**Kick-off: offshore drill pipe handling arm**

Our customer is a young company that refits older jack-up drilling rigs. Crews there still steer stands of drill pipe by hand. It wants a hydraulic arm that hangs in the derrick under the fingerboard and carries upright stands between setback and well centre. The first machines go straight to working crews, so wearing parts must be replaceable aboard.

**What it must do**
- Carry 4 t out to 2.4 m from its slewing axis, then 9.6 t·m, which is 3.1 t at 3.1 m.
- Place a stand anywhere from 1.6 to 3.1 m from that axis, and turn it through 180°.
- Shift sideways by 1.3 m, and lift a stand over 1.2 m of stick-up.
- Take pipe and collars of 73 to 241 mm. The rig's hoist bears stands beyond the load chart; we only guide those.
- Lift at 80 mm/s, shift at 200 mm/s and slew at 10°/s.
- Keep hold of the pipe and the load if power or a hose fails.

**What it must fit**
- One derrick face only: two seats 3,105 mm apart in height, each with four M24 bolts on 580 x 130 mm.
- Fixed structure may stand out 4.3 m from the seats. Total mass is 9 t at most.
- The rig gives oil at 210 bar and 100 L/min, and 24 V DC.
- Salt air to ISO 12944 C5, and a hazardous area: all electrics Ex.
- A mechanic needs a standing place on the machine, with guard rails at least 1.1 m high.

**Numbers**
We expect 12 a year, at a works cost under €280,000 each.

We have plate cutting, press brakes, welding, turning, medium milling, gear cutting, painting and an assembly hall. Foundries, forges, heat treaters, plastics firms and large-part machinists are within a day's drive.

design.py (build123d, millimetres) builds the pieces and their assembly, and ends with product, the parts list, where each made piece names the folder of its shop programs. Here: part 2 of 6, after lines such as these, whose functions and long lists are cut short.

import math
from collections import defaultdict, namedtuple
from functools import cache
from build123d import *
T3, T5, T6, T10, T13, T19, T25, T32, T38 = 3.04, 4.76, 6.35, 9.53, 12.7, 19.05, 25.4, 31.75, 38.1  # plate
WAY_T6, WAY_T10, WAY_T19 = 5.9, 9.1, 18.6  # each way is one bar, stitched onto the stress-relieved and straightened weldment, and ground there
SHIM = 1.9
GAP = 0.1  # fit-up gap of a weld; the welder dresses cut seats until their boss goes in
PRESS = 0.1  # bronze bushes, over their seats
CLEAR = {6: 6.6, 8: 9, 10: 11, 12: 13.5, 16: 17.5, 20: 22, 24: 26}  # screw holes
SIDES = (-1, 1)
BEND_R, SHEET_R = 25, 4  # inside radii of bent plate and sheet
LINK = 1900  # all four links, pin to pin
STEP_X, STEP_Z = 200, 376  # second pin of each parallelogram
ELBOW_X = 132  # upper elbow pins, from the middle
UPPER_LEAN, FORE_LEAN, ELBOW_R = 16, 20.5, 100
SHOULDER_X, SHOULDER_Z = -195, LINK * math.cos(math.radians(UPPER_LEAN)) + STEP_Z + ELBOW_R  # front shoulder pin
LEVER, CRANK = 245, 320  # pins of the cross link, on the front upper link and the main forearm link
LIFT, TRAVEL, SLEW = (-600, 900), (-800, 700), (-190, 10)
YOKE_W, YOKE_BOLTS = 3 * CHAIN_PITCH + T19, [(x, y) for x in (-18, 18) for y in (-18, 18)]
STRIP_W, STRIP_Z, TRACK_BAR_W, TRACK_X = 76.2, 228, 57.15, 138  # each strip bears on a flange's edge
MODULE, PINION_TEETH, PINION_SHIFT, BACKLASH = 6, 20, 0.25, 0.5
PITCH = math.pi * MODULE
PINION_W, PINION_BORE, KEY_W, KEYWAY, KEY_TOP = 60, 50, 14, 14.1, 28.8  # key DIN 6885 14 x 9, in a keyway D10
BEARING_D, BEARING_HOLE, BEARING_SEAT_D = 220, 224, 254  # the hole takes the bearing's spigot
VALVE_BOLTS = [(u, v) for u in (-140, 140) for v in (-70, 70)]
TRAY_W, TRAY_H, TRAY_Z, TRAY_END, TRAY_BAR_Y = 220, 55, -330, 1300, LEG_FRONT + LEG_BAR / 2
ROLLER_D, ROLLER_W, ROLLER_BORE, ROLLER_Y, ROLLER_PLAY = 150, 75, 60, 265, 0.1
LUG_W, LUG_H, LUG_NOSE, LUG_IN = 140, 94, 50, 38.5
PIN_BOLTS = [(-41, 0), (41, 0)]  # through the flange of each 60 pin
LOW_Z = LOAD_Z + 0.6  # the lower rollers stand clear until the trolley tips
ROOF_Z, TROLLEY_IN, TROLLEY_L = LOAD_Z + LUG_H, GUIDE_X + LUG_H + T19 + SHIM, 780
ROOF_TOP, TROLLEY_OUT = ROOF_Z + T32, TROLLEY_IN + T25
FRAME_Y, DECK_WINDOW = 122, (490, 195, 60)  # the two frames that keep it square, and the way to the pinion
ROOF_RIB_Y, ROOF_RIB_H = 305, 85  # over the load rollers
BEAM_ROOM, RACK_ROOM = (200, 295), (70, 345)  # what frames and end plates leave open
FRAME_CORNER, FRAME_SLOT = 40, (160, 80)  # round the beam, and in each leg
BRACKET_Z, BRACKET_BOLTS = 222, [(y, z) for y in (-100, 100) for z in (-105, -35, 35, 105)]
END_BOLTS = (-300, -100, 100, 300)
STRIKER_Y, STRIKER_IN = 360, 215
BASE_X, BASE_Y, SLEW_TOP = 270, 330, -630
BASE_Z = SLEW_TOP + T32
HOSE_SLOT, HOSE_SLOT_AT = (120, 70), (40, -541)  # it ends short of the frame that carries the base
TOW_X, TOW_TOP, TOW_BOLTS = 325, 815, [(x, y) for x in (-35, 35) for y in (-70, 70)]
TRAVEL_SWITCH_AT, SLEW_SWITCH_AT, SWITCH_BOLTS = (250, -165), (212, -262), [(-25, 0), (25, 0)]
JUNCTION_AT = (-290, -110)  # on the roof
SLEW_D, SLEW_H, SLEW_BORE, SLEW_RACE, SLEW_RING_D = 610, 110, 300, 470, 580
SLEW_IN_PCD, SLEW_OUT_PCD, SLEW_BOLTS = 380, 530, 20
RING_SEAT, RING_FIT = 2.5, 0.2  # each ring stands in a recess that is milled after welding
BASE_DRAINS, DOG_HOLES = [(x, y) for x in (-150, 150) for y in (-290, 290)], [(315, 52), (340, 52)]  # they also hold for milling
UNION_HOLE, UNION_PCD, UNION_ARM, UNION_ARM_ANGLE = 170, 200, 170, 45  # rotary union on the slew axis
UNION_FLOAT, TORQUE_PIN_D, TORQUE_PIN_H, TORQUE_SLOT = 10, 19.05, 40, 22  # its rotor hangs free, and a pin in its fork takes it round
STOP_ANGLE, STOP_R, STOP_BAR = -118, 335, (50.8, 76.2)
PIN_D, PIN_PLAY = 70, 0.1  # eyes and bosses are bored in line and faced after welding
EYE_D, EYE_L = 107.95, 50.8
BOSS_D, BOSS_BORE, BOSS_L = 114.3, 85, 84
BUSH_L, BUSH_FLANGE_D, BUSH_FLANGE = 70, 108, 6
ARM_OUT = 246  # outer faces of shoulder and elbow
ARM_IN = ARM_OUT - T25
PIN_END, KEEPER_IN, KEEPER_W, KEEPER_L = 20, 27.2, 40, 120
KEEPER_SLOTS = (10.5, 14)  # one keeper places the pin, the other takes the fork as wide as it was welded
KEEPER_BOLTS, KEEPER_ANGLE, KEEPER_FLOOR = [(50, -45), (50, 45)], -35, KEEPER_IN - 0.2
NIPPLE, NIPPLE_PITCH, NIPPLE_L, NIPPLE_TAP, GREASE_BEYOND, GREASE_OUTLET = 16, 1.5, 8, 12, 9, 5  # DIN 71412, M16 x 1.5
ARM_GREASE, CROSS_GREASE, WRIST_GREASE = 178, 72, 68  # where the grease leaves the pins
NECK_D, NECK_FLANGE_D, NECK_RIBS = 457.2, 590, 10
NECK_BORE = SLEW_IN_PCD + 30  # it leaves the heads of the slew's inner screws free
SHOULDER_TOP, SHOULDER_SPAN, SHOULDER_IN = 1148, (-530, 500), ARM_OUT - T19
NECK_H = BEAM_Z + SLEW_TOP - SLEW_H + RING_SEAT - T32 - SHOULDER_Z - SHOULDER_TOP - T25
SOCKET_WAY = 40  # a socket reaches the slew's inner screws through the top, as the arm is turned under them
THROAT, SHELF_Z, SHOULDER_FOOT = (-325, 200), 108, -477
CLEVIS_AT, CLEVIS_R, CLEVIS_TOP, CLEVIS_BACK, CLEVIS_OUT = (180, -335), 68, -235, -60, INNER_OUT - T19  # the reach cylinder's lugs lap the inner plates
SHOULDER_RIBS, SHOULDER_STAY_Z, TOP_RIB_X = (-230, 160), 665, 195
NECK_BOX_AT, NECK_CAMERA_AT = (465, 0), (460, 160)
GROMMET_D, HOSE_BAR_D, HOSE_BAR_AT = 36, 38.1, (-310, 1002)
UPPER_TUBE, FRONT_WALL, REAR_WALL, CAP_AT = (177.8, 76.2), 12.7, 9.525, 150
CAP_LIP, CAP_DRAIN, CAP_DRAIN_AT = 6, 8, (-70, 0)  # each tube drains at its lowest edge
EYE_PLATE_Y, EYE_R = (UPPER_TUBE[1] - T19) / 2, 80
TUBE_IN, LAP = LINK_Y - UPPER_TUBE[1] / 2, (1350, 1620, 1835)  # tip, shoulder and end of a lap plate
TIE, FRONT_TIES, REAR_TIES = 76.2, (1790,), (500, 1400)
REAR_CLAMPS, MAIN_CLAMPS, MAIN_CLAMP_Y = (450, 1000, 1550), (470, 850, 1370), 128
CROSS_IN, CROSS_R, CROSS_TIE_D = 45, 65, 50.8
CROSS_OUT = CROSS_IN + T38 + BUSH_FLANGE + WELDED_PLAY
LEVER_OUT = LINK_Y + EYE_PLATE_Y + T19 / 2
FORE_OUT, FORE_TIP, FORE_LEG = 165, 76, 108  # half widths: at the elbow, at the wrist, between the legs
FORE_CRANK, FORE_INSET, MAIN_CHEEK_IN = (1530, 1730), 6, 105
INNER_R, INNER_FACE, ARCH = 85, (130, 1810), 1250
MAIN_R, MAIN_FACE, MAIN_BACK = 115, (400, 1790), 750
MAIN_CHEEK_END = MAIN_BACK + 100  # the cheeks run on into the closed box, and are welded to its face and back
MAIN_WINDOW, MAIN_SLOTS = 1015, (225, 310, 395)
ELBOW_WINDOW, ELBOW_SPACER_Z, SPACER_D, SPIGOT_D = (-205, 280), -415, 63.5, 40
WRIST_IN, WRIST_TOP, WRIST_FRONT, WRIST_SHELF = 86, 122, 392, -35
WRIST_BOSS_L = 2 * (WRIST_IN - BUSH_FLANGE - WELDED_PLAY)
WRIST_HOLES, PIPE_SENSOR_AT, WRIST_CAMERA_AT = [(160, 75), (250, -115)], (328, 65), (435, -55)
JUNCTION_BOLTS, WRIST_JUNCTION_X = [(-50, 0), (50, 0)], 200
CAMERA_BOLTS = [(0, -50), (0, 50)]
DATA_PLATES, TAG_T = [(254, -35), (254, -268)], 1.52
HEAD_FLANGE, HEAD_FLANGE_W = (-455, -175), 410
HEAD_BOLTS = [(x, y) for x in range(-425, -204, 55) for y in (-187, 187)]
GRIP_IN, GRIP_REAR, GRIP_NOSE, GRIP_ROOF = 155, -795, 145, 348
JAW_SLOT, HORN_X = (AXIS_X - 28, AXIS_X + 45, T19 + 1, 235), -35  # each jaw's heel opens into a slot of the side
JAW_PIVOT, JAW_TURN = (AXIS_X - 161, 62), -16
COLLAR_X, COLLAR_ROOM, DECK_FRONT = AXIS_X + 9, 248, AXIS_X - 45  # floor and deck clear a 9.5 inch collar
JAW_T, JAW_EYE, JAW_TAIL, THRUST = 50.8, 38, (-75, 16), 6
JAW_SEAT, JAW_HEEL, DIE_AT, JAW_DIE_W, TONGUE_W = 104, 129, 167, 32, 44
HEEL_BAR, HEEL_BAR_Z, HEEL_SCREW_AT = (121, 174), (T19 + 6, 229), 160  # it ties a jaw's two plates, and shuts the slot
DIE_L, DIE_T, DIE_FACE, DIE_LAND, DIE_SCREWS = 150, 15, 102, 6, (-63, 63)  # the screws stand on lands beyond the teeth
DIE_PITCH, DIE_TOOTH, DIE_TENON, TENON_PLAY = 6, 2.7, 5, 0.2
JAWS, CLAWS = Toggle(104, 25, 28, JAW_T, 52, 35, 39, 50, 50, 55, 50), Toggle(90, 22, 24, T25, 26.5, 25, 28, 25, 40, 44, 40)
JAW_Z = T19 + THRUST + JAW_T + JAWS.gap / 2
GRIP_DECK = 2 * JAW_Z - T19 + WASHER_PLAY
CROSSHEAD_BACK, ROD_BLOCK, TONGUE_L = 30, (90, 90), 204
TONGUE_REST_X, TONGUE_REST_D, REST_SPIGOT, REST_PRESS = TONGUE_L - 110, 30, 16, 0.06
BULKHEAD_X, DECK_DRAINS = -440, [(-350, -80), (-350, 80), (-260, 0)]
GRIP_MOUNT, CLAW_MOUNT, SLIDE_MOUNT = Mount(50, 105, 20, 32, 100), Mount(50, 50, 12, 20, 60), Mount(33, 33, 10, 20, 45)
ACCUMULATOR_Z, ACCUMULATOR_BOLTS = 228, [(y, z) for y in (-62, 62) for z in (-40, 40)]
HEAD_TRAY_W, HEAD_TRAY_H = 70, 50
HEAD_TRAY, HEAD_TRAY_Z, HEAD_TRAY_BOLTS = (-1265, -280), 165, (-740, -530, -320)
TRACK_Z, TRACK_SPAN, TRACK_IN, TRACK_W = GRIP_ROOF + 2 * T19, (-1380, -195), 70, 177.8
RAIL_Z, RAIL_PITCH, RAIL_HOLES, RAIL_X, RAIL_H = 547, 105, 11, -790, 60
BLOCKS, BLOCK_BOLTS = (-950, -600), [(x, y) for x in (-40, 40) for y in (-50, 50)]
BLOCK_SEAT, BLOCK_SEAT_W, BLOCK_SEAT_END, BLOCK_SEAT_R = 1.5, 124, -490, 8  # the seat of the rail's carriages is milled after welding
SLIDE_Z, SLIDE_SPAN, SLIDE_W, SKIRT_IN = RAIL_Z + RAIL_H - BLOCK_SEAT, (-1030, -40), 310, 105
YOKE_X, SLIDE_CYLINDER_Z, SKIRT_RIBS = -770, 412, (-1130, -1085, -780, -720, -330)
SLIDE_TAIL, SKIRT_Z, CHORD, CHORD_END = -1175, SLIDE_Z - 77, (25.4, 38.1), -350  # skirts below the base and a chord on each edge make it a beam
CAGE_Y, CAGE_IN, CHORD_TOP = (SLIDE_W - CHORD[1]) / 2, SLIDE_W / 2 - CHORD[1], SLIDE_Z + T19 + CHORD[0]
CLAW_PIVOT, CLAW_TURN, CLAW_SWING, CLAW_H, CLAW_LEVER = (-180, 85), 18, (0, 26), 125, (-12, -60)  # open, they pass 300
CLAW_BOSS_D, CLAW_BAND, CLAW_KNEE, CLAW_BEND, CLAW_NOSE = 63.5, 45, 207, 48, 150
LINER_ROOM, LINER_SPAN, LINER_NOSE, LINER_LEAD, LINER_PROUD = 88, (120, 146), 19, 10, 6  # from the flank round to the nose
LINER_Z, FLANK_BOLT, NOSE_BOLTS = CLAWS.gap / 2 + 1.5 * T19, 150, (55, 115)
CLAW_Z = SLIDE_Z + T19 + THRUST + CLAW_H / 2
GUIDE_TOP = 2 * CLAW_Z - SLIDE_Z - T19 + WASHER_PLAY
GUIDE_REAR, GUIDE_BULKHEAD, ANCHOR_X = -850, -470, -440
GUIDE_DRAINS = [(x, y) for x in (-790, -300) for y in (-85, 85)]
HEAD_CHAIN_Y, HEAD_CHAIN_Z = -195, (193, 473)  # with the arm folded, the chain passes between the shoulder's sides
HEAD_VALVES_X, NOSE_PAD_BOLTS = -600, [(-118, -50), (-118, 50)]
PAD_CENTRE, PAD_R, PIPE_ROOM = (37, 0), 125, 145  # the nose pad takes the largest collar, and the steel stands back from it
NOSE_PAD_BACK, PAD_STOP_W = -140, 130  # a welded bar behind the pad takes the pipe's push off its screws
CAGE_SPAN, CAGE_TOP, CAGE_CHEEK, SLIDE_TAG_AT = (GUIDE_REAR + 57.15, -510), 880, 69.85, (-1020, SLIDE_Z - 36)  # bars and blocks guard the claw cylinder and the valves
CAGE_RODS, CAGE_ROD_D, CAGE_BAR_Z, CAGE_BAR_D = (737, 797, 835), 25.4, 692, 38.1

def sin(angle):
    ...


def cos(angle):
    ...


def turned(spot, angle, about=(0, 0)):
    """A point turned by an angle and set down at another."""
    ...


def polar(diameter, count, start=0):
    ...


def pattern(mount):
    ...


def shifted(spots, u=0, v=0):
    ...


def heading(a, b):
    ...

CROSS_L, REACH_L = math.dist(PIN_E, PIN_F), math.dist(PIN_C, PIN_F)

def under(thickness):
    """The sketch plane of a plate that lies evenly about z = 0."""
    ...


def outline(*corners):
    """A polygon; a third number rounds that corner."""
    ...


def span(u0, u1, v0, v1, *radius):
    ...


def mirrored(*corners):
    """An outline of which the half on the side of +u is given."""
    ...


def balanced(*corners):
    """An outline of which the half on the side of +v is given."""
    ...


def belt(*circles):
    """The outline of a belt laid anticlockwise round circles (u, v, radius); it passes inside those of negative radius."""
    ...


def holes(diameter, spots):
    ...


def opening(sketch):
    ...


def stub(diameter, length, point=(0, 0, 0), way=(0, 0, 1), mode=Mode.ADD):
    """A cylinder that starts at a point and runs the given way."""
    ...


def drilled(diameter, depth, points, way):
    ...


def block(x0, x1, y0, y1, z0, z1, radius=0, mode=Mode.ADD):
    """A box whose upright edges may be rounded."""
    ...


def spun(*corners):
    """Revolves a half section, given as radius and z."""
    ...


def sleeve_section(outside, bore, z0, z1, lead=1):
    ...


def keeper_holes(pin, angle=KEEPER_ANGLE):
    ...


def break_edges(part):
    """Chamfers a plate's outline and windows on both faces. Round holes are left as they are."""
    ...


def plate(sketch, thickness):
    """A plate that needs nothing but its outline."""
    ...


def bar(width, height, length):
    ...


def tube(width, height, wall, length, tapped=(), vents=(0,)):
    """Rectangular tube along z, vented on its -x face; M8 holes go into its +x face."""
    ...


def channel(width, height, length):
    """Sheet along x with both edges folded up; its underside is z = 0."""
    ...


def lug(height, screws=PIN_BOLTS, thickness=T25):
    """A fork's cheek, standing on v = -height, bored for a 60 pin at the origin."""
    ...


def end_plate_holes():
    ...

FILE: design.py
def make_trolley_roof():
    with BuildPart() as roof:
        with BuildSketch(under(T32)):
            Rectangle(2 * TROLLEY_IN, TROLLEY_L)
            RectangleRounded(*DECK_WINDOW, mode=Mode.SUBTRACT)
            holes(12, shifted(TOW_BOLTS, TOW_X))
            holes(8, shifted(JUNCTION_BOLTS, *JUNCTION_AT))
        extrude(amount=T32)
        end_plate_holes()
    return roof.part


def make_trolley_floor():
    with BuildPart() as floor:
        with BuildSketch(under(T32)):
            Rectangle(2 * TROLLEY_IN, TROLLEY_L)
            RectangleRounded(*DECK_WINDOW, mode=Mode.SUBTRACT)
        extrude(amount=T32)
        end_plate_holes()
    return floor.part


def beam_way(corner):
    (half, high), (slot, top) = BEAM_ROOM, RACK_ROOM
    return mirrored((half, -high, corner), (half, high, corner), (slot, high, 8), (slot, top, 20))


def make_trolley_frame():
    with BuildPart() as frame:
        with BuildSketch(under(T25)):
            add(mirrored((TROLLEY_IN - 20, -ROOF_Z), (TROLLEY_IN, 20 - ROOF_Z), (TROLLEY_IN, ROOF_Z - 20), (TROLLEY_IN - 20, ROOF_Z)))
            opening(beam_way(FRAME_CORNER))
            with GridLocations(TROLLEY_IN + BEAM_ROOM[0], 1, 2, 1):
                SlotOverall(*FRAME_SLOT, rotation=90, mode=Mode.SUBTRACT)
        extrude(amount=T25)
    return frame.part


def make_roof_rib():  # carries the load rollers' lugs out to the sides; water runs off through its cut corners
    return plate(mirrored((TROLLEY_IN - 12, 0), (TROLLEY_IN, 12), (TROLLEY_IN, ROOF_RIB_H / 2), (220, ROOF_RIB_H, 200)), T25)


def make_trolley_end():
    with BuildPart() as end:
        with BuildSketch(under(T10)):
            RectangleRounded(2 * TROLLEY_IN, 2 * (ROOF_TOP + 6), 6)
            opening(beam_way(20))
            opening(span(-305, 305, -125, 125, 15))  # for the buffers
            holes(CLEAR[12], [(x, s * (ROOF_Z + T32 / 2)) for x in END_BOLTS for s in SIDES])
            holes(8, shifted(SWITCH_BOLTS, *TRAVEL_SWITCH_AT))
        extrude(amount=T10)
        break_edges(end)
    return end.part


def make_roller_lug():
    return lug(LUG_H)


def make_lower_lug():
    return lug(ROOF_Z - LOW_Z, ())


def bracket_plate(thickness, screw_hole):
    with BuildPart() as base:
        with BuildSketch(under(thickness)):
            RectangleRounded(240, 250, 10)
            holes(screw_hole, BRACKET_BOLTS)
            holes(84, [(0, LOW_Z - BRACKET_Z)])  # round the lower roller's pin
        extrude(amount=thickness)
    return base.part


def make_bracket_base():
    return bracket_plate(T19, 16)


def make_bracket_shim():  # sets a side roller on its strip
    return bracket_plate(SHIM, CLEAR[16])


def make_striker():
    return plate(outline((STRIKER_IN, -60, 10), (TROLLEY_IN, -85), (TROLLEY_IN, 85), (STRIKER_IN, 60, 10)), T32)


def base_wall(half, slot):
    with BuildPart() as wall:
        with BuildSketch(under(T19)):
            add(span(-half, half, BASE_Z, -ROOF_TOP))
            opening(slot)
        extrude(amount=T19)
    return wall.part


def make_base_end():
    return base_wall(BASE_X - T19, span(-75, 75, -570, -520, 20))


def make_base_side():
    with BuildSketch() as slot:
        with Locations(HOSE_SLOT_AT):
            SlotOverall(*HOSE_SLOT)
    return base_wall(BASE_Y, slot.sketch)


def make_slew_plate():
    with BuildPart() as seat:
        with BuildSketch(under(T32)):
            RectangleRounded(2 * BASE_X + 30, 2 * BASE_Y + 30, 20)
            holes(UNION_HOLE, [(0, 0)])
            holes(12, polar(UNION_PCD, 4))
            holes(20, polar(SLEW_IN_PCD, SLEW_BOLTS))
            holes(8, shifted(SWITCH_BOLTS, *SLEW_SWITCH_AT))
            holes(CLEAR[10], BASE_DRAINS)
        extrude(amount=T32)
        stub(SLEW_RACE + RING_FIT, RING_SEAT, (0, 0, -T32 / 2), mode=Mode.SUBTRACT)
    return seat.part


def make_slew_stop():
    return bar(*STOP_BAR, SLEW_H + T25)


def make_tow_foot():
    with BuildPart() as foot:
        with BuildSketch(under(T13)):
            RectangleRounded(110, 180, 10)
            holes(CLEAR[12], TOW_BOLTS)
        extrude(amount=T13)
    return foot.part


def make_tow_post():
    return tube(TIE, TIE, T5, TOW_TOP - ROOF_TOP - T13)


def make_tow_arm():
    return plate(outline((TOW_X + 45, -45, 8), (TOW_X + 45, 45, 8), (-TRAY_W / 2, 45, 15), (-TRAY_W / 2, -150, 15), (TRAY_W / 2, -150, 15), (TRAY_W / 2 + 40, -45, 30)), T13)


def make_pinion():
    pitch_r, angle = MODULE * PINION_TEETH / 2, math.radians(20)
    base_r, tip_r, root_r = pitch_r * math.cos(angle), pitch_r + MODULE * (1 + PINION_SHIFT), pitch_r - MODULE * (1.25 - PINION_SHIFT)
    half = (PITCH / 2 + 2 * PINION_SHIFT * MODULE * math.tan(angle)) / (2 * pitch_r) + math.tan(angle) - angle

    def flank(r):
        roll = math.acos(min(base_r / r, 1))
        return turned((r, 0), -math.degrees(half - math.tan(roll) + roll))

    side = [flank(base_r + (tip_r - base_r) * k / 6) for k in range(7)]
    half_pitch = 180 / PINION_TEETH
    root = [turned((root_r + rise, 0), -half_pitch + along) for rise, along in ((0, 1), (0.6, 2.4))]  # the hob's tip rounds the root
    with BuildPart() as pinion:
        with BuildSketch(under(PINION_W)):
            with BuildLine():
                for k in range(PINION_TEETH):
                    turn = 360 * k / PINION_TEETH
                    rise, fall = [turned(p, turn) for p in side], [turned((u, -v), turn) for u, v in side[::-1]]
                    fillet_in, fillet_out = [turned(p, turn) for p in root], [turned((u, -v), turn) for u, v in root[::-1]]
                    ThreePointArc(*fillet_in, rise[0])
                    Spline(*rise)
                    RadiusArc(rise[-1], fall[0], -tip_r)
                    Spline(*fall)
                    ThreePointArc(fall[-1], *fillet_out)
                    RadiusArc(fillet_out[-1], turned(root[0], turn + 2 * half_pitch), -root_r)
            make_face()
            holes(PINION_BORE, [(0, 0)])
            opening(span(0, KEY_TOP, -KEYWAY / 2, KEYWAY / 2))
        extrude(amount=PINION_W)
    return pinion.part


def make_end_washer():
    with BuildPart() as washer:
        with BuildSketch(under(T10)):
            Circle(35)
            holes(CLEAR[16], [(0, 0)])
        extrude(amount=T10)
    return washer.part


# ================================================================ pins, eyes, bosses, bushes

CIRCLIPS = {  # DIN 471: ring, groove, its width, lug, back, gap
    25: (1.2, 23.9, 1.3, 4.4, 3, 4.2), 35: (1.5, 33, 1.85, 5.6, 3.9, 5), 40: (1.75, 37.5, 1.85, 6, 4.4, 5.6),
    50: (2, 47, 2.15, 6.9, 5.1, 6), 60: (2, 57, 2.15, 7.4, 5.8, 6.3)}
PIN_HEADS = {25: (31.75, 5), 35: (44.45, 5), 40: (50.8, 8), 50: (60.325, 8), 60: (101.6, 10)}
PIN_FIT, CLIP_PLAY = 0.05, 0.5


def headed_pin(size, grip, screws=()):
    """Its head bears on z = 0, and its circlip lies beyond the grip."""
    (head, high), r = PIN_HEADS[size], (size - PIN_FIT) / 2
    groove, wide = CIRCLIPS[size][1:3]
    z = grip + CLIP_PLAY
    end = z + wide + round(size / 11)
    with BuildPart() as pin:
        spun((0, -high), (head / 2 - 1, -high), (head / 2, 1 - high), (head / 2, 0), (r, 0), (r, z), (groove / 2, z), (groove / 2, z + wide),
             (r, z + wide), (r, end - 1), (r - 1, end), (0, end))
        drilled(CLEAR[8], high, [(*spot, -high) for spot in screws], (0, 0, 1))
    return pin.part


FORK_W, FORK_OVER = 2 * (LUG_IN + T25), 2.5  # a pin's grip lets a welded fork come out so much too wide
FORK_GRIP, AXLE_GRIP = FORK_W + FORK_OVER, TROLLEY_OUT - TRACK_X + FORK_W / 2 + FORK_OVER
JAW_PIVOT_GRIP, CLAW_PIVOT_GRIP = GRIP_DECK + T19 + FORK_OVER, GUIDE_TOP + T19 - SLIDE_Z + FORK_OVER
TONGUE_GRIP, LINK_GRIP = (2 * T19 + toggle.gap + FORK_OVER for toggle in (JAWS, CLAWS))
TAIL_GRIP = 2 * JAW_T + JAWS.gap


def make_fork_pin():
    return headed_pin(ROLLER_BORE, FORK_GRIP, PIN_BOLTS)


def make_axle_pin():
    return headed_pin(ROLLER_BORE, AXLE_GRIP, PIN_BOLTS)


def make_sheave_axle():
    return headed_pin(ROLLER_BORE, YOKE_W + FORK_OVER, PIN_BOLTS)


def make_clevis_pin():
    return headed_pin(ROLLER_BORE, 2 * CLEVIS_OUT + FORK_OVER, PIN_BOLTS)


def make_jaw_pivot():
    return headed_pin(JAWS.pivot, JAW_PIVOT_GRIP)


def make_claw_pivot():
    return headed_pin(CLAWS.pivot, CLAW_PIVOT_GRIP)


def make_tail_pin():
    return headed_pin(JAWS.pin, TAIL_GRIP)


def make_tongue_pin():
    return headed_pin(JAWS.pin, TONGUE_GRIP)


def make_link_pin():
    return headed_pin(CLAWS.pin, LINK_GRIP)


def arm_pin(face, bush):
    """Along z, with a keeper slot beyond each face, and a grease way from each end to the bush. Its ends are eased, to pass the bushes."""
    r, end = (PIN_D - PIN_PLAY) / 2, face + PIN_END
    with BuildPart() as pin:
        half = [(r, face - 5), (r - 0.5, face - 4.5), (r - 0.5, end - 2), (r - 2.5, end), (0, end)]
        spun(*half, *((u, -z) for u, z in half[::-1]))
        for s, slot in zip(SIDES, KEEPER_SLOTS):
            middle = s * (face + T10 / 2)
            block(KEEPER_FLOOR, r + 1, -r, r, middle - slot / 2, middle + slot / 2, mode=Mode.SUBTRACT)
            drilled(NIPPLE, NIPPLE_TAP, [(0, 0, s * end)], (0, 0, -s))
            drilled(NIPPLE - NIPPLE_PITCH, end - bush + GREASE_BEYOND, [(0, 0, s * end)], (0, 0, -s))
            drilled(GREASE_OUTLET, r, [(-r, 0, s * bush)], (1, 0, 0))
    return pin.part


def make_arm_pin():
    return arm_pin(ARM_OUT, ARM_GREASE)


def make_lever_pin():
    return arm_pin(LEVER_OUT, CROSS_GREASE)


def make_crank_pin():
    return arm_pin(FORE_OUT, CROSS_GREASE)


def make_keeper():
    with BuildPart() as keeper:
        with BuildSketch(under(T10)):
            add(span(KEEPER_IN, KEEPER_IN + KEEPER_W, -KEEPER_L / 2, KEEPER_L / 2, 8))
            holes(CLEAR[8], KEEPER_BOLTS)
        extrude(amount=T10)
    return keeper.part


def sleeve(outside, bore, length, lead=1):
    with BuildPart() as part:
        spun(*sleeve_section(outside, bore, -length / 2, length / 2, lead))
    return part.part


def make_bearing_seat():
    return sleeve(BEARING_SEAT_D, BEARING_HOLE, T25)


def make_pin_eye():
    return sleeve(EYE_D, PIN_D, EYE_L)


def make_lever_eye():
    return sleeve(EYE_D, PIN_D, LEVER_OUT - CROSS_OUT)


def make_crank_eye():
    return sleeve(EYE_D, PIN_D, FORE_OUT - CROSS_OUT)


def make_link_boss():
    return sleeve(BOSS_D, BOSS_BORE, BOSS_L)


def make_wrist_boss():
    return sleeve(BOSS_D, BOSS_BORE, WRIST_BOSS_L)


def make_claw_boss():
    return sleeve(CLAW_BOSS_D, CLAWS.pivot_bush, CLAW_H)


def make_claw_washer():
    return sleeve(CLAW_BOSS_D, CLAWS.pivot + 0.5, THRUST, 0.5)


def make_jaw_washer():
    return sleeve(2 * JAW_EYE - 2, JAWS.pivot + 0.5, THRUST, 0.5)


def bush(length):
    """Its flange bears on z = 0. A ring groove spreads the grease. Its bore closes to the pin's size as it is pressed in."""
    r, ri, flange = (BOSS_BORE + PRESS) / 2, (PIN_D + PRESS) / 2, BUSH_FLANGE_D / 2
    with BuildPart() as part:
        spun((ri + 1, -BUSH_FLANGE), (flange, -BUSH_FLANGE), (flange, 0), (r, 0), (r, length - 2), (r - 0.7, length), (ri + 1, length), (ri, length - 1),
             (ri, 14), (ri + 1.5, 14), (ri + 1.5, 8), (ri, 8), (ri, 1 - BUSH_FLANGE))
    return part.part


def make_arm_bush():
    return bush(BUSH_L)


def make_cross_bush():
    return bush(T38 - 1)


# ================================================================ shoulder

SHOULDER_PINS = [(0, 0), (-STEP_X, -STEP_Z)]


def make_shoulder_side():
    (back, front), (heel, throat) = SHOULDER_SPAN, THROAT
    with BuildPart() as side:
        with BuildSketch(under(T19)):
            add(outline((back, SHOULDER_TOP), (back, 226, 30), (heel, 160, 40), (heel, SHOULDER_FOOT, 50), (15, SHOULDER_FOOT, 90), (throat, -200, 40),
                        (throat, 135, 60), (front, 708, 60), (front, SHOULDER_TOP)))
            opening(span(-178, 98, 355, 570, 50))
            holes(30, [(-40, 708), (back + 50, SHOULDER_TOP - 45), (front - 45, SHOULDER_TOP - 45)])
            holes(EYE_D + 2 * GAP, SHOULDER_PINS)
            for pin in SHOULDER_PINS:
                keeper_holes(pin)
        extrude(amount=T19)
        break_edges(side)
    return side.part


def make_shoulder_inner():
    heel, throat = THROAT
    with BuildPart() as inner:
        with BuildSketch(under(T19)):
            add(outline((heel, SHELF_Z), (heel, SHOULDER_FOOT, 50), (-90, SHOULDER_FOOT, 60), (85, -385, 30), (110, -268, 30), (throat, -268, 20),
                        (throat, SHELF_Z)))
            opening(span(-255, -115, -220, 30, 60))
            holes(EYE_D + 2 * GAP, SHOULDER_PINS)
        extrude(amount=T19)
    return inner.part


def make_clevis_lug():
    with BuildPart() as cheek:
        with BuildSketch(under(T32)):
            add(belt((CLEVIS_BACK, CLEVIS_TOP, 0), (CLEVIS_BACK, -370, 0), (*CLEVIS_AT, CLEVIS_R), (THROAT[1] - 10, CLEVIS_TOP, 0)))
            holes(ROLLER_BORE, [CLEVIS_AT])
            holes(8, shifted(PIN_BOLTS, *CLEVIS_AT))
            holes(CLEAR[8], [(CLEVIS_BACK + 40, -330), (CLEVIS_BACK + 130, -275)])  # for the pins of the welding jig
        extrude(amount=T32)
    return cheek.part


def make_clevis_gusset():
    return plate(span(30, THROAT[1] - 10, -CLEVIS_OUT, CLEVIS_OUT), T19)


def make_shoulder_shelf():
    with BuildPart() as shelf:
        with BuildSketch(under(T25)):
            add(span(*THROAT, -SHOULDER_IN, SHOULDER_IN))
            opening(span(-190, 90, -60, 60, 40))
        extrude(amount=T25)
    return shelf.part


def unit_bolts(at):
    """The two M8 screws of a camera or a small box."""
    return shifted([(0, -32), (0, 32)], *at)


def make_shoulder_top():
    with BuildPart() as top:
        with BuildSketch(under(T25)):
            add(span(*SHOULDER_SPAN, -ARM_OUT - 10, ARM_OUT + 10, 10))
            holes(SLEW_BORE, [(-SHOULDER_X, 0)])
            opening(span(-430, -170, -140, 140, 60))  # the hoses are laid over their bar through it
            holes(SOCKET_WAY, shifted(polar(SLEW_IN_PCD, 2, 90), -SHOULDER_X))
            holes(GROMMET_D, [NECK_BOX_AT])
            holes(CLEAR[8], unit_bolts(NECK_BOX_AT) + unit_bolts(NECK_CAMERA_AT))
        extrude(amount=T25)
        break_edges(top)
    return top.part


def make_torque_pin():
    with BuildPart() as pin:
        Cylinder(TORQUE_PIN_D / 2, TORQUE_PIN_H)
    return pin.part


def make_shoulder_rib():
    low = SHELF_Z + T25
    return plate(outline((0, low), (140, low), (140, low + 30), (75, low + 110, 60), (75, SHOULDER_TOP - 190, 60), (130, SHOULDER_TOP - 90, 30), (130, SHOULDER_TOP), (0, SHOULDER_TOP)), T19)


def make_shoulder_stay():
    return plate(span(SHOULDER_RIBS[0] + T19 / 2, SHOULDER_RIBS[1] - T19 / 2, 0, 65), T13)


def make_top_rib():  # under the neck's wall
    return plate(mirrored((SHOULDER_IN, -85), (SHOULDER_IN, -15), (SHOULDER_IN - 15, 0)), T25)


def make_hose_bar():  # bears the hoses where they turn down
    with BuildPart() as saddle:
        Cylinder(HOSE_BAR_D / 2, 2 * SHOULDER_IN)
    return saddle.part


def make_shoulder_lip():
    return plate(mirrored((SHOULDER_IN, 0), (SHOULDER_IN, -20), (150, -20, 10), (120, -70, 30)), T10)


def make_neck_tube():
    with BuildPart() as neck:
        with BuildSketch():
            Circle(NECK_D / 2)
            Circle(NECK_D / 2 - T19, mode=Mode.SUBTRACT)
        extrude(amount=NECK_H)
    return neck.part


def make_neck_rib():
    foot = NECK_D / 2
    return plate(outline((foot, 0), (foot + 12, 0), (NECK_FLANGE_D / 2 - 4, NECK_H - 20), (NECK_FLANGE_D / 2 - 4, NECK_H), (foot, NECK_H)), T25)


def on_dogs(*spots):
    """Points of each dog that meets the slew stop, counted outward and back from the stop's middle."""
    return [[turned((u, s * v), STOP_ANGLE - end) for u, v in spots] for s, end in zip(SIDES, SLEW[::-1])]


def make_neck_flange():
    face = STOP_BAR[1] / 2
    with BuildPart() as flange:
        with BuildSketch(under(T32)):
            Circle(NECK_FLANGE_D / 2)
            for dog, spots in zip(on_dogs((280, face), (STOP_R + 23, face), (STOP_R + 23, 65), (260, 115)), on_dogs(*DOG_HOLES)):
                add(outline(*dog))
                holes(CLEAR[8], spots)
            holes(NECK_BORE, [(0, 0)])
            holes(CLEAR[20], polar(SLEW_OUT_PCD, SLEW_BOLTS, 180 / SLEW_BOLTS))
        extrude(amount=T32)
        stub(SLEW_RING_D + RING_FIT, RING_SEAT, (0, 0, T32 / 2 - RING_SEAT), mode=Mode.SUBTRACT)
    return flange.part


# ================================================================ upper links


def make_front_tube():
    return tube(*UPPER_TUBE, FRONT_WALL, LINK - 2 * CAP_AT, vents=())


def make_rear_tube():
    return tube(*UPPER_TUBE, REAR_WALL, LINK - 2 * CAP_AT, tapped=[s - LINK / 2 for s in REAR_CLAMPS], vents=())

def make_tube_cap():
    """Welded to its tube through the whole wall; flush with it on the inner side."""
    with BuildPart() as cap:
        with BuildSketch(under(T19)):
            RectangleRounded(190, UPPER_TUBE[1] + CAP_LIP, 10)
            holes(CAP_DRAIN, [CAP_DRAIN_AT])
        extrude(amount=T19)
    return cap.part


def make_link_tie():
    return tube(TIE, TIE, T5, 2 * TUBE_IN)


def make_lap_plate():  # leads the lever's moment past the cap, and tapers out on the tube's neutral line
    tip, shoulder, end = LAP
    return plate(balanced((tip, 16, 12), (shoulder, 72, 100), (end, 72, 10)), T13)


def make_front_tie():
    return tube(TIE, TIE, T5, 2 * (TUBE_IN - T13))


def make_eye_plate():
    root = CAP_AT - T19
    with BuildPart() as eye:
        with BuildSketch(under(T19)):
            add(belt((0, 0, EYE_R), (root, -85, 0), (root, 85, 0)))
            holes(BOSS_D + 2 * GAP, [(0, 0)])
        extrude(amount=T19)
    return eye.part


def make_lever_plate():
    root = CAP_AT - T19
    with BuildPart() as lever:
        with BuildSketch(under(T19)):
            add(belt((0, 0, EYE_R + 4), (LEVER, 0, 72), (0, 0, EYE_R + 4), (-root, 85, 0), (-root, -85, 0)))
            holes(BOSS_D + 2 * GAP, [(0, 0)])
            holes(EYE_D + 2 * GAP, [(LEVER, 0)])
            keeper_holes((LEVER, 0), 180)
        extrude(amount=T19)
    return lever.part


# ================================================================ elbow and cross link

ELBOW_PINS = [(-ELBOW_X, 0), (-ELBOW_X - STEP_X, -STEP_Z), (ELBOW_X + STEP_X, -STEP_Z), (ELBOW_X, 0)]


def make_elbow_cheek():
    with BuildPart() as cheek:
        with BuildSketch(under(T25)):
            add(belt(*((*pin, radius) for pin, radius in zip(ELBOW_PINS, (115, ELBOW_R, ELBOW_R, 115)))))
            holes(ELBOW_WINDOW[1], [(0, ELBOW_WINDOW[0])])
            holes(42, [(-280, -215), (280, -215)])  # for slings
            holes(26, [(-235, -90), (235, -90)])
            holes(SPIGOT_D + 2 * GAP, [(0, ELBOW_SPACER_Z)])
            holes(EYE_D + 2 * GAP, ELBOW_PINS)
            for pin in ELBOW_PINS:
                keeper_holes(pin)
        extrude(amount=T25)
        break_edges(cheek)
    return cheek.part


def make_elbow_tie():
    return plate(span(-ARM_IN, ARM_IN, 15, 105), T19)


def make_elbow_spacer():
    r, spigot, end = SPACER_D / 2, SPIGOT_D / 2, ARM_OUT + 6
    with BuildPart() as spacer:
        spun((0, -end), (spigot - 1, -end), (spigot, 1 - end), (spigot, -ARM_IN), (r, -ARM_IN), (r, ARM_IN), (spigot, ARM_IN), (spigot, end - 1), (spigot - 1, end), (0, end))
    return spacer.part


def make_cross_link():
    with BuildPart() as link:
        with BuildSketch(under(T38)):
            SlotCenterToCenter(CROSS_L, 2 * CROSS_R)
            holes(BOSS_BORE, [(-CROSS_L / 2, 0), (CROSS_L / 2, 0)])
        extrude(amount=T38)
    return link.part


def make_cross_tie():
    with BuildPart() as tie:
        Cylinder(CROSS_TIE_D / 2, 2 * CROSS_IN)
    return tie.part


# ================================================================ forearm

CRANK_DEPTH = FORE_OUT - FORE_TIP
CRANK_ANGLE = heading((FORE_CRANK[0], 0), (FORE_CRANK[1], CRANK_DEPTH))
CRANK_SHIFT = T10 * math.tan(math.radians(CRANK_ANGLE / 2))


def inner_side_outline(length=LINK):
    with BuildSketch() as side:
        add(belt((0, 0, INNER_R), (length, 0, INNER_R)))
        holes(BOSS_D + 2 * GAP, [(0, 0), (length, 0)])
    return side.sketch


def main_side_outline(length=LINK):
    with BuildSketch() as side:
        add(belt((0, 0, 95), (200, -MAIN_R, 0), (length - 110, -MAIN_R, 0), (length, 0, 90), (length - 110, MAIN_R, 0), (200, MAIN_R, 0)))
        holes(BOSS_D + 2 * GAP, [(0, 0), (length, 0)])
        holes(EYE_D + 2 * GAP, [(CRANK, 0)])
    return side.sketch


def cranked(sketch):
    """A side plate whose outer face starts on z = 0 and steps inward by two bends."""
    (start, end), far = FORE_CRANK, LINK + 150
    edge = outline((-150, 0), (start, 0, BEND_R + T10), (end, CRANK_DEPTH, BEND_R), (far, CRANK_DEPTH), (far, CRANK_DEPTH + T10),
                   (end - CRANK_SHIFT, CRANK_DEPTH + T10, BEND_R + T10), (start - CRANK_SHIFT, T10, BEND_R), (-150, T10))
    extrude(Plane.XZ.offset(-150) * edge, amount=300, dir=(0, -1, 0))
    extrude(sketch, amount=CRANK_DEPTH + T10, dir=(0, 0, 1), mode=Mode.INTERSECT)


def make_inner_side():
    with BuildPart() as side:
        cranked(inner_side_outline())
        break_edges(side)
    return side.part


def make_main_side():
    with BuildPart() as side:
        cranked(main_side_outline())
        drilled(8, T10, [(*turned(spot, 0, (CRANK, 0)), 0) for spot in KEEPER_BOLTS], (0, 0, 1))
        break_edges(side)
    return side.part


def face_outline(start, end):
    """A plate that closes a forearm link between its cranked sides."""
    wide, narrow = FORE_OUT - T10 - GAP, FORE_TIP - T10 - GAP
    return balanced((start, wide), (FORE_CRANK[0] - CRANK_SHIFT, wide, BEND_R), (FORE_CRANK[1] - CRANK_SHIFT, narrow, BEND_R + T10), (end, narrow))


def make_inner_face():
    with BuildPart() as face:
        with BuildSketch(under(T10)):
            add(face_outline(*INNER_FACE))
            opening(balanced((0, FORE_LEG + T10), (ARCH + 130, FORE_LEG + T10, 100)))
        extrude(amount=T10)
    return face.part


def make_inner_leg():
    with BuildPart() as leg:
        with BuildSketch(under(T10)):
            add(belt((0, 0, INNER_R), (ARCH, -INNER_R, 0), (ARCH, INNER_R, 0)))
            holes(BOSS_D + 2 * GAP, [(0, 0)])
        extrude(amount=T10)
        break_edges(leg)
    return leg.part


def make_main_face():
    with BuildPart() as face:
        with BuildSketch(under(T10)):
            add(face_outline(*MAIN_FACE))
            opening(span(MAIN_WINDOW - 160, MAIN_WINDOW + 160, -85, 85, 60))
            with Locations(*[(MAIN_WINDOW + s * along, 0) for along in MAIN_SLOTS for s in SIDES]):
                SlotOverall(95, 24, rotation=90, mode=Mode.SUBTRACT)
            holes(8, [(along, s * MAIN_CLAMP_Y) for along in MAIN_CLAMPS for s in SIDES])
        extrude(amount=T10)
        break_edges(face)
    return face.part


def make_main_back():
    with BuildPart() as back:
        with BuildSketch(under(T10)):
            add(face_outline(MAIN_BACK, MAIN_FACE[1]))
            opening(span(MAIN_BACK + 120, FORE_CRANK[0] - 120, -95, 95, 80))
        extrude(amount=T10)
    return back.part


def make_main_cheek():
    edge = MAIN_R - FORE_INSET - T10
    with BuildPart() as cheek:
        with BuildSketch(under(T19)):
            add(belt((0, 0, 90), (200, -edge, 0), (MAIN_CHEEK_END, -edge, 0), (MAIN_CHEEK_END, edge, 0), (200, edge, 0)))
            holes(BOSS_D + 2 * GAP, [(0, 0)])
            holes(EYE_D + 2 * GAP, [(CRANK, 0)])
        extrude(amount=T19)
    return cheek.part


# ================================================================ wrist

WRIST_PINS = [(0, 0), (STEP_X, -STEP_Z)]


def make_wrist_side():
    with BuildPart() as side:
        with BuildSketch(under(T19)):
            add(outline((-78, WRIST_TOP), (-78, -80, 50), (100, -100, 40), (100, -475, 85), (255, -475, 70), (WRIST_FRONT, -275, 60), (WRIST_FRONT, WRIST_TOP)))
            holes(PIN_D, WRIST_PINS)
            holes(CLEAR[20], WRIST_HOLES)  # for the transport lock
            holes(30.5, [PIPE_SENSOR_AT])
            for pin in WRIST_PINS:
                keeper_holes(pin)
        extrude(amount=T19)
    return side.part


def make_data_plate():
    return plate(span(-27.5, 27.5, -47.5, 47.5, 3), TAG_T)


def head_flange(thickness, diameter):
    with BuildPart() as flange:
        with BuildSketch(under(thickness)):
            add(span(*HEAD_FLANGE, -HEAD_FLANGE_W / 2, HEAD_FLANGE_W / 2, 10))
            opening(span(-390, -225, -55, 55, 30))  # lets water down
            holes(diameter, HEAD_BOLTS)
        extrude(amount=thickness)
    return flange.part


def make_wrist_top():
    return head_flange(T25, 16)


def make_wrist_shelf():
    with BuildPart() as shelf:
        with BuildSketch(under(T13)):
            add(span(115, WRIST_FRONT - 6, -WRIST_IN, WRIST_IN))
            holes(8, shifted(JUNCTION_BOLTS, WRIST_JUNCTION_X))
        extrude(amount=T13)
    return shelf.part


def make_camera_bracket():
    with BuildPart() as bracket:
        with BuildSketch(under(T13)):
            add(outline((WRIST_FRONT, 75), (WRIST_FRONT, -150), (495, -150, 45), (495, 75, 10)))
            holes(56, [WRIST_CAMERA_AT])
            holes(CLEAR[8], shifted(CAMERA_BOLTS, *WRIST_CAMERA_AT))
        extrude(amount=T13)
    return bracket.part


# ================================================================ gripper


def pivots(spot):
    return [(spot[0], s * spot[1]) for s in SIDES]


def make_gripper_side():
    back, front = HEAD_FLANGE
    with BuildPart() as side:
        with BuildSketch(under(T13)):
            add(outline((back, T19), (front + 35, T19), (front + 35, -23, 10), (GRIP_NOSE, -23, 12), (GRIP_NOSE, 337, 12), (95, 337, 8), (95, 275, 8),
                        (25, 275, 8), (25, GRIP_ROOF + T19, 8), (front + 1, GRIP_ROOF + T19), (front + 1, GRIP_ROOF), (back, GRIP_ROOF), (back, 297, 8),
                        (-600, 297, 8), (-600, 332, 8), (GRIP_REAR, 332), (GRIP_REAR, 34, 10), (-710, 34, 8), (-710, 77, 10), (back, 77, 10)))
            opening(span(*JAW_SLOT, 4))
            holes(8, [(x, HEAD_TRAY_Z + HEAD_TRAY_H / 2) for x in HEAD_TRAY_BOLTS])
        extrude(amount=T13)
        break_edges(side)
    return side.part


def make_gripper_floor():
    back, front = HEAD_FLANGE
    with BuildPart() as floor:
        with BuildSketch(under(T19)):
            add(balanced((back, HEAD_FLANGE_W / 2, 10), (front, HEAD_FLANGE_W / 2, 10), (front, GRIP_IN), (DECK_FRONT, GRIP_IN)))
            holes(COLLAR_ROOM, [(COLLAR_X, 0)])
            holes(CLEAR[16], HEAD_BOLTS)
            holes(CLEAR[10], DECK_DRAINS)
            holes(JAWS.pivot, pivots(JAW_PIVOT))
        extrude(amount=T19)
    return floor.part


def make_gripper_deck():
    with BuildPart() as deck:
        with BuildSketch(under(T19)):
            add(span(BULKHEAD_X + T25, DECK_FRONT, -GRIP_IN, GRIP_IN))
            holes(COLLAR_ROOM, [(COLLAR_X, 0)])
            holes(JAWS.pivot, pivots(JAW_PIVOT))
            holes(CLEAR[10], DECK_DRAINS)
        extrude(amount=T19)
    return deck.part


def make_gripper_roof():
    return head_flange(T19, 16)


def bulkhead(half, low, high, axis, mount, thickness):
    """The plate that a cylinder's flange is screwed to."""
    with BuildPart() as wall:
        with BuildSketch(under(thickness)):
            add(span(-half, half, low, high))
            holes(mount.spigot + 2, [(0, axis)])
            holes(mount.screw, [(wide, axis + high) for high, wide in pattern(mount)])
        extrude(amount=thickness)
    return wall.part


def make_gripper_bulkhead():
    return bulkhead(GRIP_IN, T19, GRIP_ROOF, JAW_Z, GRIP_MOUNT, T25)


def make_gripper_end():
    with BuildPart() as end:
        with BuildSketch(under(T19)):
            add(span(-GRIP_IN, GRIP_IN, 170, 325))
            opening(span(-48, 48, 150, JAW_Z + GRIP_PAD.out + 4, 3))  # passes the cylinder
            holes(34, [(0, ACCUMULATOR_Z)])
            holes(12, shifted(ACCUMULATOR_BOLTS, 0, ACCUMULATOR_Z))
        extrude(amount=T19)
    return end.part


def make_pipe_fender():
    return plate(outline((-15, 290), (45, 290), (45, 490, 8), (15, 490, 8), (-15, 440, 15)), T13)


def jaw_outline():
    corner, tip = DIE_AT - JAW_DIE_W / 2, DIE_AT + JAW_DIE_W / 2
    hollow, neck = (179, -31, -123), (HEEL_BAR[0] - 7, JAW_HEEL - 13, -9)  # round the largest collar, and past the edge of the slot
    return belt((*JAW_TAIL, JAWS.eye), (0, 0, JAW_EYE), hollow, (corner - 12, JAW_SEAT - 15, 2), (corner, JAW_SEAT - 9, -9), (tip - 2, JAW_SEAT + 2, 2),
                (tip - 6, JAW_HEEL - 5, 5), (HEEL_BAR[0] + 5, JAW_HEEL - 3, 3), neck, (83, 63, 40), (-20, 90, -45))


def heel_screws(z):
    """One in each jaw plate, about the jaw's middle at z."""
    return [(HEEL_SCREW_AT, z + s * (JAWS.gap + JAW_T) / 2) for s in SIDES]


def make_jaw_plate():
    """Cut from quenched and tempered bar: its neck bears about 300 MPa."""
    with BuildPart() as jaw:
        with BuildSketch(under(JAW_T)):
            add(jaw_outline(), rotation=JAW_TURN)
            holes(JAWS.pivot_bush, [(0, 0)])
            holes(JAWS.pin, [turned(JAW_TAIL, JAW_TURN)])
        extrude(amount=JAW_T)
        rise = DIE_SCREWS[1] - (JAWS.gap + JAW_T) / 2  # one thread serves in the upper plate, one in the lower
        drilled(6, JAW_HEEL - JAW_SEAT, [(*turned((DIE_AT, JAW_SEAT), JAW_TURN), s * rise) for s in SIDES], (*turned((0, 1), JAW_TURN), 0))
        drilled(6, 18, [(*turned((HEEL_SCREW_AT, JAW_HEEL), JAW_TURN), 0)], (*turned((0, -1), JAW_TURN), 0))
    return jaw.part


def make_heel_bar():
    with BuildPart() as heel:
        with BuildSketch(under(T10)):
            add(span(*HEEL_BAR, *HEEL_BAR_Z, 4))
            holes(CLEAR[6], heel_screws(JAW_Z))
        extrude(amount=T10)
    return heel.part


def die(width):
    """Its seat is z = 0, and its unbroken teeth run across the pipe. The tenon behind it stands between two plates, and bears the pipe's weight."""
    groove = outline((0, DIE_T - DIE_TOOTH), (2 * DIE_TOOTH, DIE_T + DIE_TOOTH), (-2 * DIE_TOOTH, DIE_T + DIE_TOOTH))
    tenon, face, end = (JAWS.gap - TENON_PLAY) / 2, DIE_FACE / 2, DIE_L / 2
    section = mirrored((tenon, -DIE_TENON), (tenon, 0), (end, 0), (end, DIE_LAND), (face, DIE_LAND), (face, DIE_T))
    with BuildPart() as insert:
        extrude(Plane.XZ * section, amount=width / 2, both=True)
        for x in die_grooves():
            extrude(Pos(x, 0) * (Plane.XZ * groove), amount=width / 2, both=True, mode=Mode.SUBTRACT)
        drilled(CLEAR[6], DIE_LAND, [(x, 0, 0) for x in DIE_SCREWS], (0, 0, 1))
    return insert.part


def die_grooves():
    count = DIE_FACE // DIE_PITCH + 1
    return [DIE_PITCH * (k - (count - 1) / 2) for k in range(count)]


def make_jaw_die():
    return die(JAW_DIE_W)


def make_tongue_die():
    return die(TONGUE_W)


def crosshead_plate(toggle, corner, *front, rests=()):
    half = toggle.y + toggle.eye + 6
    with BuildPart() as cheek:
        with BuildSketch(under(T19)):
            add(balanced((-CROSSHEAD_BACK, half, 8), (corner[0], half, corner[1]), *front))
            holes(toggle.pin, pivots((0, toggle.y)))
        extrude(amount=T19)
        drilled(REST_SPIGOT, T19, [(x, 0, -T19 / 2) for x in rests], (0, 0, 1))
    return cheek.part


def make_tongue_plate():
    return crosshead_plate(JAWS, (20, 18), (45, TONGUE_W / 2, 20), (TONGUE_L - DIE_T, TONGUE_W / 2), rests=[TONGUE_REST_X])


def make_crosshead_plate():
    return crosshead_plate(CLAWS, (CLAWS.eye + 2, 20))


def make_tongue_rest():
    """A foot under the tongue, which slides on the floor: it takes the tongue's share of the pipe's weight off the cylinder's rod."""
    r, spigot, low = TONGUE_REST_D / 2, (REST_SPIGOT + REST_PRESS) / 2, 0.3 + 2 * T19 + JAWS.gap / 2 - JAW_Z
    with BuildPart() as rest:
        spun((0, low), (r - 2, low), (r, low + 2), (r, 0), (spigot, 0), (spigot, 16), (spigot - 1, 17), (0, 17))
    return rest.part


def make_rod_block():
    with BuildPart() as nut:
        with BuildSketch(under(T25)):
            RectangleRounded(*ROD_BLOCK, 6)
            holes(24, [(0, 0)])
        extrude(amount=T25)
    return nut.part


def make_die_block():
    """One stands on each tongue plate, behind an end of the die."""
    with BuildPart() as seat:
        with BuildSketch(under(T25)):
            add(span(-TONGUE_W / 2, TONGUE_W / 2, JAWS.gap / 2 + T19, DIE_L / 2 + 1))
            holes(6, [(0, DIE_SCREWS[1])])
        extrude(amount=T25)
    return seat.part


def toggle_link(toggle, shape):
    with BuildPart() as link:
        with BuildSketch(under(toggle.thick)):
            add(shape)
            holes(toggle.link_bush, [(s * toggle.link / 2, 0) for s in SIDES])
        extrude(amount=toggle.thick)
    return link.part


def make_jaw_link():
    """Its waist clears the jaw's pivot."""
    half, waist, r = JAWS.link / 2, 21, 100
    return toggle_link(JAWS, belt((-half, 0, JAWS.eye), (0, -waist - r, -r), (half, 0, JAWS.eye), (0, waist + r, -r)))


def make_claw_link():
    return toggle_link(CLAWS, SlotCenterToCenter(CLAWS.link, 2 * CLAWS.eye))


HEAD_TRAY_HOLES = (CLEAR[8], 1), (18, -1)  # for each screw, and the way to it


def make_head_tray():
    with BuildPart() as tray:
        channel(HEAD_TRAY_W, HEAD_TRAY_H, HEAD_TRAY[1] - HEAD_TRAY[0])
        for d, s in HEAD_TRAY_HOLES:
            drilled(d, T3, [(x - HEAD_TRAY[0], s * HEAD_TRAY_W / 2, HEAD_TRAY_H / 2) for x in HEAD_TRAY_BOLTS], (0, -s, 0))
    return tray.part


# ================================================================ guide


def make_track_foot():
    return head_flange(T19, CLEAR[16])


def make_track_side():
    back, front = TRACK_SPAN
    top = RAIL_Z - WAY_T19
    return plate(outline((front, TRACK_Z), (front, top), (back, top), (back, 482, 10), (-520, 470, 30), (HEAD_FLANGE[0], TRACK_Z)), T13)


def rail_holes():
    return [RAIL_PITCH * (k - (RAIL_HOLES - 1) / 2) for k in range(RAIL_HOLES)]


def make_track_top():
    with BuildPart() as top:
        Box(WAY_T19, TRACK_W, TRACK_SPAN[1] - TRACK_SPAN[0])
        drilled(12, WAY_T19, [(-WAY_T19 / 2, 0, x + RAIL_X - sum(TRACK_SPAN) / 2) for x in rail_holes()], (1, 0, 0))
    return top.part


def make_track_front():
    with BuildPart() as front:
        with BuildSketch(under(T13)):
            add(mirrored((130, TRACK_Z), (130, 525, 10), (95, 525), (95, SLIDE_Z - 12, 10)))
            opening(span(-45, 45, 450, 520, 30))
            opening(span(10, 55, TRACK_Z + 13, 432, 6))
        extrude(amount=T13)
    return front.part


def make_rod_anchor():
    with BuildPart() as anchor:
        with BuildSketch(under(T25)):
            add(span(-TRACK_IN, TRACK_IN, TRACK_Z, RAIL_Z - WAY_T19))
            holes(20, [(0, SLIDE_CYLINDER_Z)])
        extrude(amount=T25)
    return anchor.part


def make_slide_base():
    with BuildPart() as base:
        with BuildSketch(under(T19)):
            add(span(*SLIDE_SPAN, -SLIDE_W / 2, SLIDE_W / 2, 10))
            holes(2 * PIPE_ROOM, [PAD_CENTRE])
            holes(CLEAR[12], [spot for x in BLOCKS for spot in shifted(BLOCK_BOLTS, x)])
            holes(CLEAR[8], GUIDE_DRAINS)
            holes(CLAWS.pivot, pivots(CLAW_PIVOT))
        extrude(amount=T19)
        seat = balanced((SLIDE_SPAN[0], BLOCK_SEAT_W / 2), (BLOCK_SEAT_END, BLOCK_SEAT_W / 2, BLOCK_SEAT_R))
        extrude(under(T19) * seat, amount=BLOCK_SEAT, dir=(0, 0, 1), mode=Mode.SUBTRACT)
    return base.part


def make_slide_skirt():
    low = SKIRT_Z
    return plate(outline((SLIDE_TAIL, SLIDE_Z), (SLIDE_TAIL, low, 10), (YOKE_X - 60, low, 20), (YOKE_X - 30, 357, 15), (YOKE_X + 50, 357, 15), (YOKE_X + 80, low, 20),
                         (-295, low, 10), (-295, low + 25, 10), (-215, low + 25, 10), (-215, SLIDE_Z)), T13)


def make_slide_tail():
    return plate(balanced((SLIDE_TAIL, SLIDE_W / 2), (SLIDE_SPAN[0], SLIDE_W / 2)), T19)


def make_slide_chord():
    return bar(*CHORD, CHORD_END - SLIDE_TAIL)


def make_slide_tag():
    return plate(span(-30, 30, -27.5, 27.5, 3), TAG_T)


def make_chain_bracket():
    return plate(outline((YOKE_X - 25, -SKIRT_IN - T13), (YOKE_X - 25, HEAD_CHAIN_Y - 30, 10), (YOKE_X + 45, HEAD_CHAIN_Y - 30, 10), (YOKE_X + 45, -SKIRT_IN - T13)), T10)


def make_skirt_rib():
    inside = SKIRT_IN + T13
    return plate(outline((inside, SLIDE_Z), (inside, SKIRT_Z), (SLIDE_W / 2, SKIRT_Z, 12), (SLIDE_W / 2, SLIDE_Z)), T13)


def make_slide_yoke():
    return bulkhead(SKIRT_IN, 362, 462, SLIDE_CYLINDER_Z, SLIDE_MOUNT, T19)


def make_guide_bulkhead():
    return bulkhead(CAGE_IN, SLIDE_Z + T19, GUIDE_TOP, CLAW_Z, CLAW_MOUNT, T19)


def make_guide_post():
    return bar(CAGE_SPAN[0] - GUIDE_REAR, CHORD[1], CAGE_TOP - CHORD_TOP)


def make_cage_cheek():
    return bar(CAGE_CHEEK, CHORD[1], GUIDE_TOP - CHORD_TOP)


def make_cage_rail():
    return bar(*CHORD, CAGE_SPAN[1] - CAGE_SPAN[0])


def cage_round(diameter):
    with BuildPart() as rod:
        Cylinder(diameter / 2, CAGE_SPAN[1] - CAGE_SPAN[0])
    return rod.part


def make_cage_rod():
    return cage_round(CAGE_ROD_D)


def make_cage_bar():
    return cage_round(CAGE_BAR_D)


def make_cage_lug():
    """The cage's front post. Its hole takes the guide's safety wire."""
    back, low = CAGE_SPAN[1], GUIDE_TOP + T19
    with BuildPart() as eye:
        with BuildSketch(under(T38)):
            add(outline((back, low), (back + 135, low), (back + 110, CAGE_TOP, 30), (back, CAGE_TOP)))
            holes(25, [(back + 65, low + 40)])
        extrude(amount=T38)
    return eye.part


HEAD_VALVE_BOLTS = [(HEAD_VALVES_X + u, v) for u, v in VALVE_BOLTS]


def make_guide_top():
    with BuildPart() as top:
        with BuildSketch(under(T19)):
            add(balanced((GUIDE_REAR, CAGE_IN), (CAGE_SPAN[1], CAGE_IN), (CAGE_SPAN[1], SLIDE_W / 2), (SLIDE_SPAN[1], SLIDE_W / 2, 10)))
            holes(2 * PIPE_ROOM, [PAD_CENTRE])
            holes(CLAWS.pivot, pivots(CLAW_PIVOT))
            holes(12, HEAD_VALVE_BOLTS)
            holes(8, NOSE_PAD_BOLTS)
            holes(CLEAR[8], GUIDE_DRAINS)
        extrude(amount=T19)
    return top.part


def make_valve_guard():
    return plate(span(CAGE_SPAN[0], -660, GUIDE_TOP, CAGE_TOP - CHORD[0]), T6)


def make_nose_pad():
    with BuildPart() as pad:
        with BuildSketch(under(T19)):
            add(span(NOSE_PAD_BACK, -45, -80, 80, 8))
            holes(2 * PAD_R, [PAD_CENTRE])
            holes(CLEAR[8], NOSE_PAD_BOLTS)
        extrude(amount=T19)
    return pad.part


def make_pad_stop():
    return bar(T19, T19, PAD_STOP_W)


CLAW_BACK = -35


def on_nose(along, out):
    """A point of a claw, counted along its bent nose from the knee and out from the band's inner face."""
    return turned((along, out), -CLAW_BEND, (CLAW_KNEE, CLAW_BAND))


def liner_bolts(out, z):
    """Where the screws of a liner stand, so far out from the band's inner face, and the way that they come from."""
    nose = (sin(CLAW_BEND), cos(CLAW_BEND), 0)
    return [((FLANK_BOLT, CLAW_BAND + out, z), (0, 1, 0))] + [((*on_nose(along, out), z), nose) for along in NOSE_BOLTS]


def throat(back):
    """The corner between a liner's flank and its nose, or that of an edge which lies so far behind them."""
    flank, out = LINER_ROOM - CLAW_PIVOT[1] + back, back - LINER_NOSE
    return on_nose((CLAW_BAND + out * cos(CLAW_BEND) - flank) / sin(CLAW_BEND), out)


def make_claw_band():
    shift = T10 * math.tan(math.radians(CLAW_BEND / 2))
    with BuildPart() as band:
        with BuildSketch(under(CLAW_H)):
            add(outline((CLAW_BACK, CLAW_BAND), (CLAW_KNEE, CLAW_BAND, BEND_R), on_nose(CLAW_NOSE, 0), on_nose(CLAW_NOSE, T10),
                        (CLAW_KNEE + shift, CLAW_BAND + T10, BEND_R + T10), (CLAW_BACK, CLAW_BAND + T10)))
        extrude(amount=CLAW_H)
        for point, way in liner_bolts(0, -LINER_Z) + liner_bolts(0, LINER_Z):
            drilled(CLEAR[6], T10, [point], way)
    return band.part


def make_claw_rib():
    """Its edge lies behind the liner's, so that the pipe meets no steel."""
    end, corner = LINER_SPAN[1] - LINER_PROUD, throat(LINER_PROUD)
    with BuildPart() as rib:
        with BuildSketch(under(T19)):
            add(outline((CLAW_BACK - 10, CLAW_BAND - GAP), (CLAW_BACK - 10, -20), (40, -30), (100, -15), (140, corner[1], 30), (*corner, 30),
                        on_nose(end - LINER_LEAD, LINER_PROUD - LINER_NOSE), on_nose(end, -GAP), (CLAW_KNEE - GAP, CLAW_BAND - GAP, BEND_R)))
            add(belt((0, 0, 42), (*CLAW_LEVER, CLAWS.eye)))
            holes(CLAW_BOSS_D + 2 * GAP, [(0, 0)])
            holes(CLAWS.pin, [CLAW_LEVER])
        extrude(amount=T19)
    return rib.part


def make_claw_liner():
    """One lies on each rib, along flank and nose, with a lead-in at both ends."""
    (start, end), corner = LINER_SPAN, throat(0)
    with BuildPart() as liner:
        with BuildSketch(under(T19)):
            add(outline((start, CLAW_BAND), (start, corner[1] + LINER_LEAD), (start + LINER_LEAD, corner[1]), (*corner, 30), on_nose(end - LINER_LEAD, -LINER_NOSE),
                        on_nose(end, LINER_LEAD - LINER_NOSE), on_nose(end, 0), (CLAW_KNEE, CLAW_BAND, BEND_R + 10)))
        extrude(amount=T19)
        for point, way in liner_bolts(0, 0):
            drilled(6, 24, [point], -Vector(way))
    return liner.part


# ================================================================ bought: screws and small parts

THREADS = {6: 1, 8: 1.25, 10: 1.5, 12: 1.75, 16: 2, 20: 2.5, 24: 3}
HEXAGONS = {6: (10, 4), 8: (13, 5.3), 10: (16, 6.4), 12: (18, 7.5), 16: (24, 10), 20: (30, 12.5), 24: (36, 15)}  # ISO 4017: flats, head
SOCKETS = {6: (10, 5), 8: (13, 6), 10: (16, 8), 12: (18, 10), 16: (24, 14), 20: (30, 17)}  # ISO 4762: head, key


def hexagon(flats, z0, z1, mode=Mode.ADD):
    with BuildSketch(Plane.XY.offset(z0)) as sketch:
        RegularPolygon(flats / 2, 6, major_radius=False)
    extrude(sketch.sketch, amount=z1 - z0, dir=(0, 0, 1), mode=mode)


def make_hex_bolt(size, length):
    flats, head = HEXAGONS[size]
    with BuildPart() as bolt:
        hexagon(flats, 0, head)
        revolve(Plane.XZ * outline((flats / 2, head), (flats, head), (flats, head - 0.3 * flats)), axis=Axis.Z, mode=Mode.SUBTRACT)
        stub(size, length, way=(0, 0, -1))
    return bolt.part


NUTS = {12: 10.8, 24: 21.5}  # ISO 4032: height


def make_hex_nut(size):
    with BuildPart() as nut:
        hexagon(HEXAGONS[size][0], 0, NUTS[size])
        stub(size, NUTS[size], mode=Mode.SUBTRACT)
    return nut.part


def make_cap_screw(size, length):
    head, key = SOCKETS[size]
    with BuildPart() as screw:
        stub(head, size)
        hexagon(key, size / 2, size, Mode.SUBTRACT)
        stub(size, length, way=(0, 0, -1))
    return screw.part


LARGE_WASHER_T, WASHERS = 2, {20: (21, 37, 3)}  # ISO 7089: bore, outside, thickness
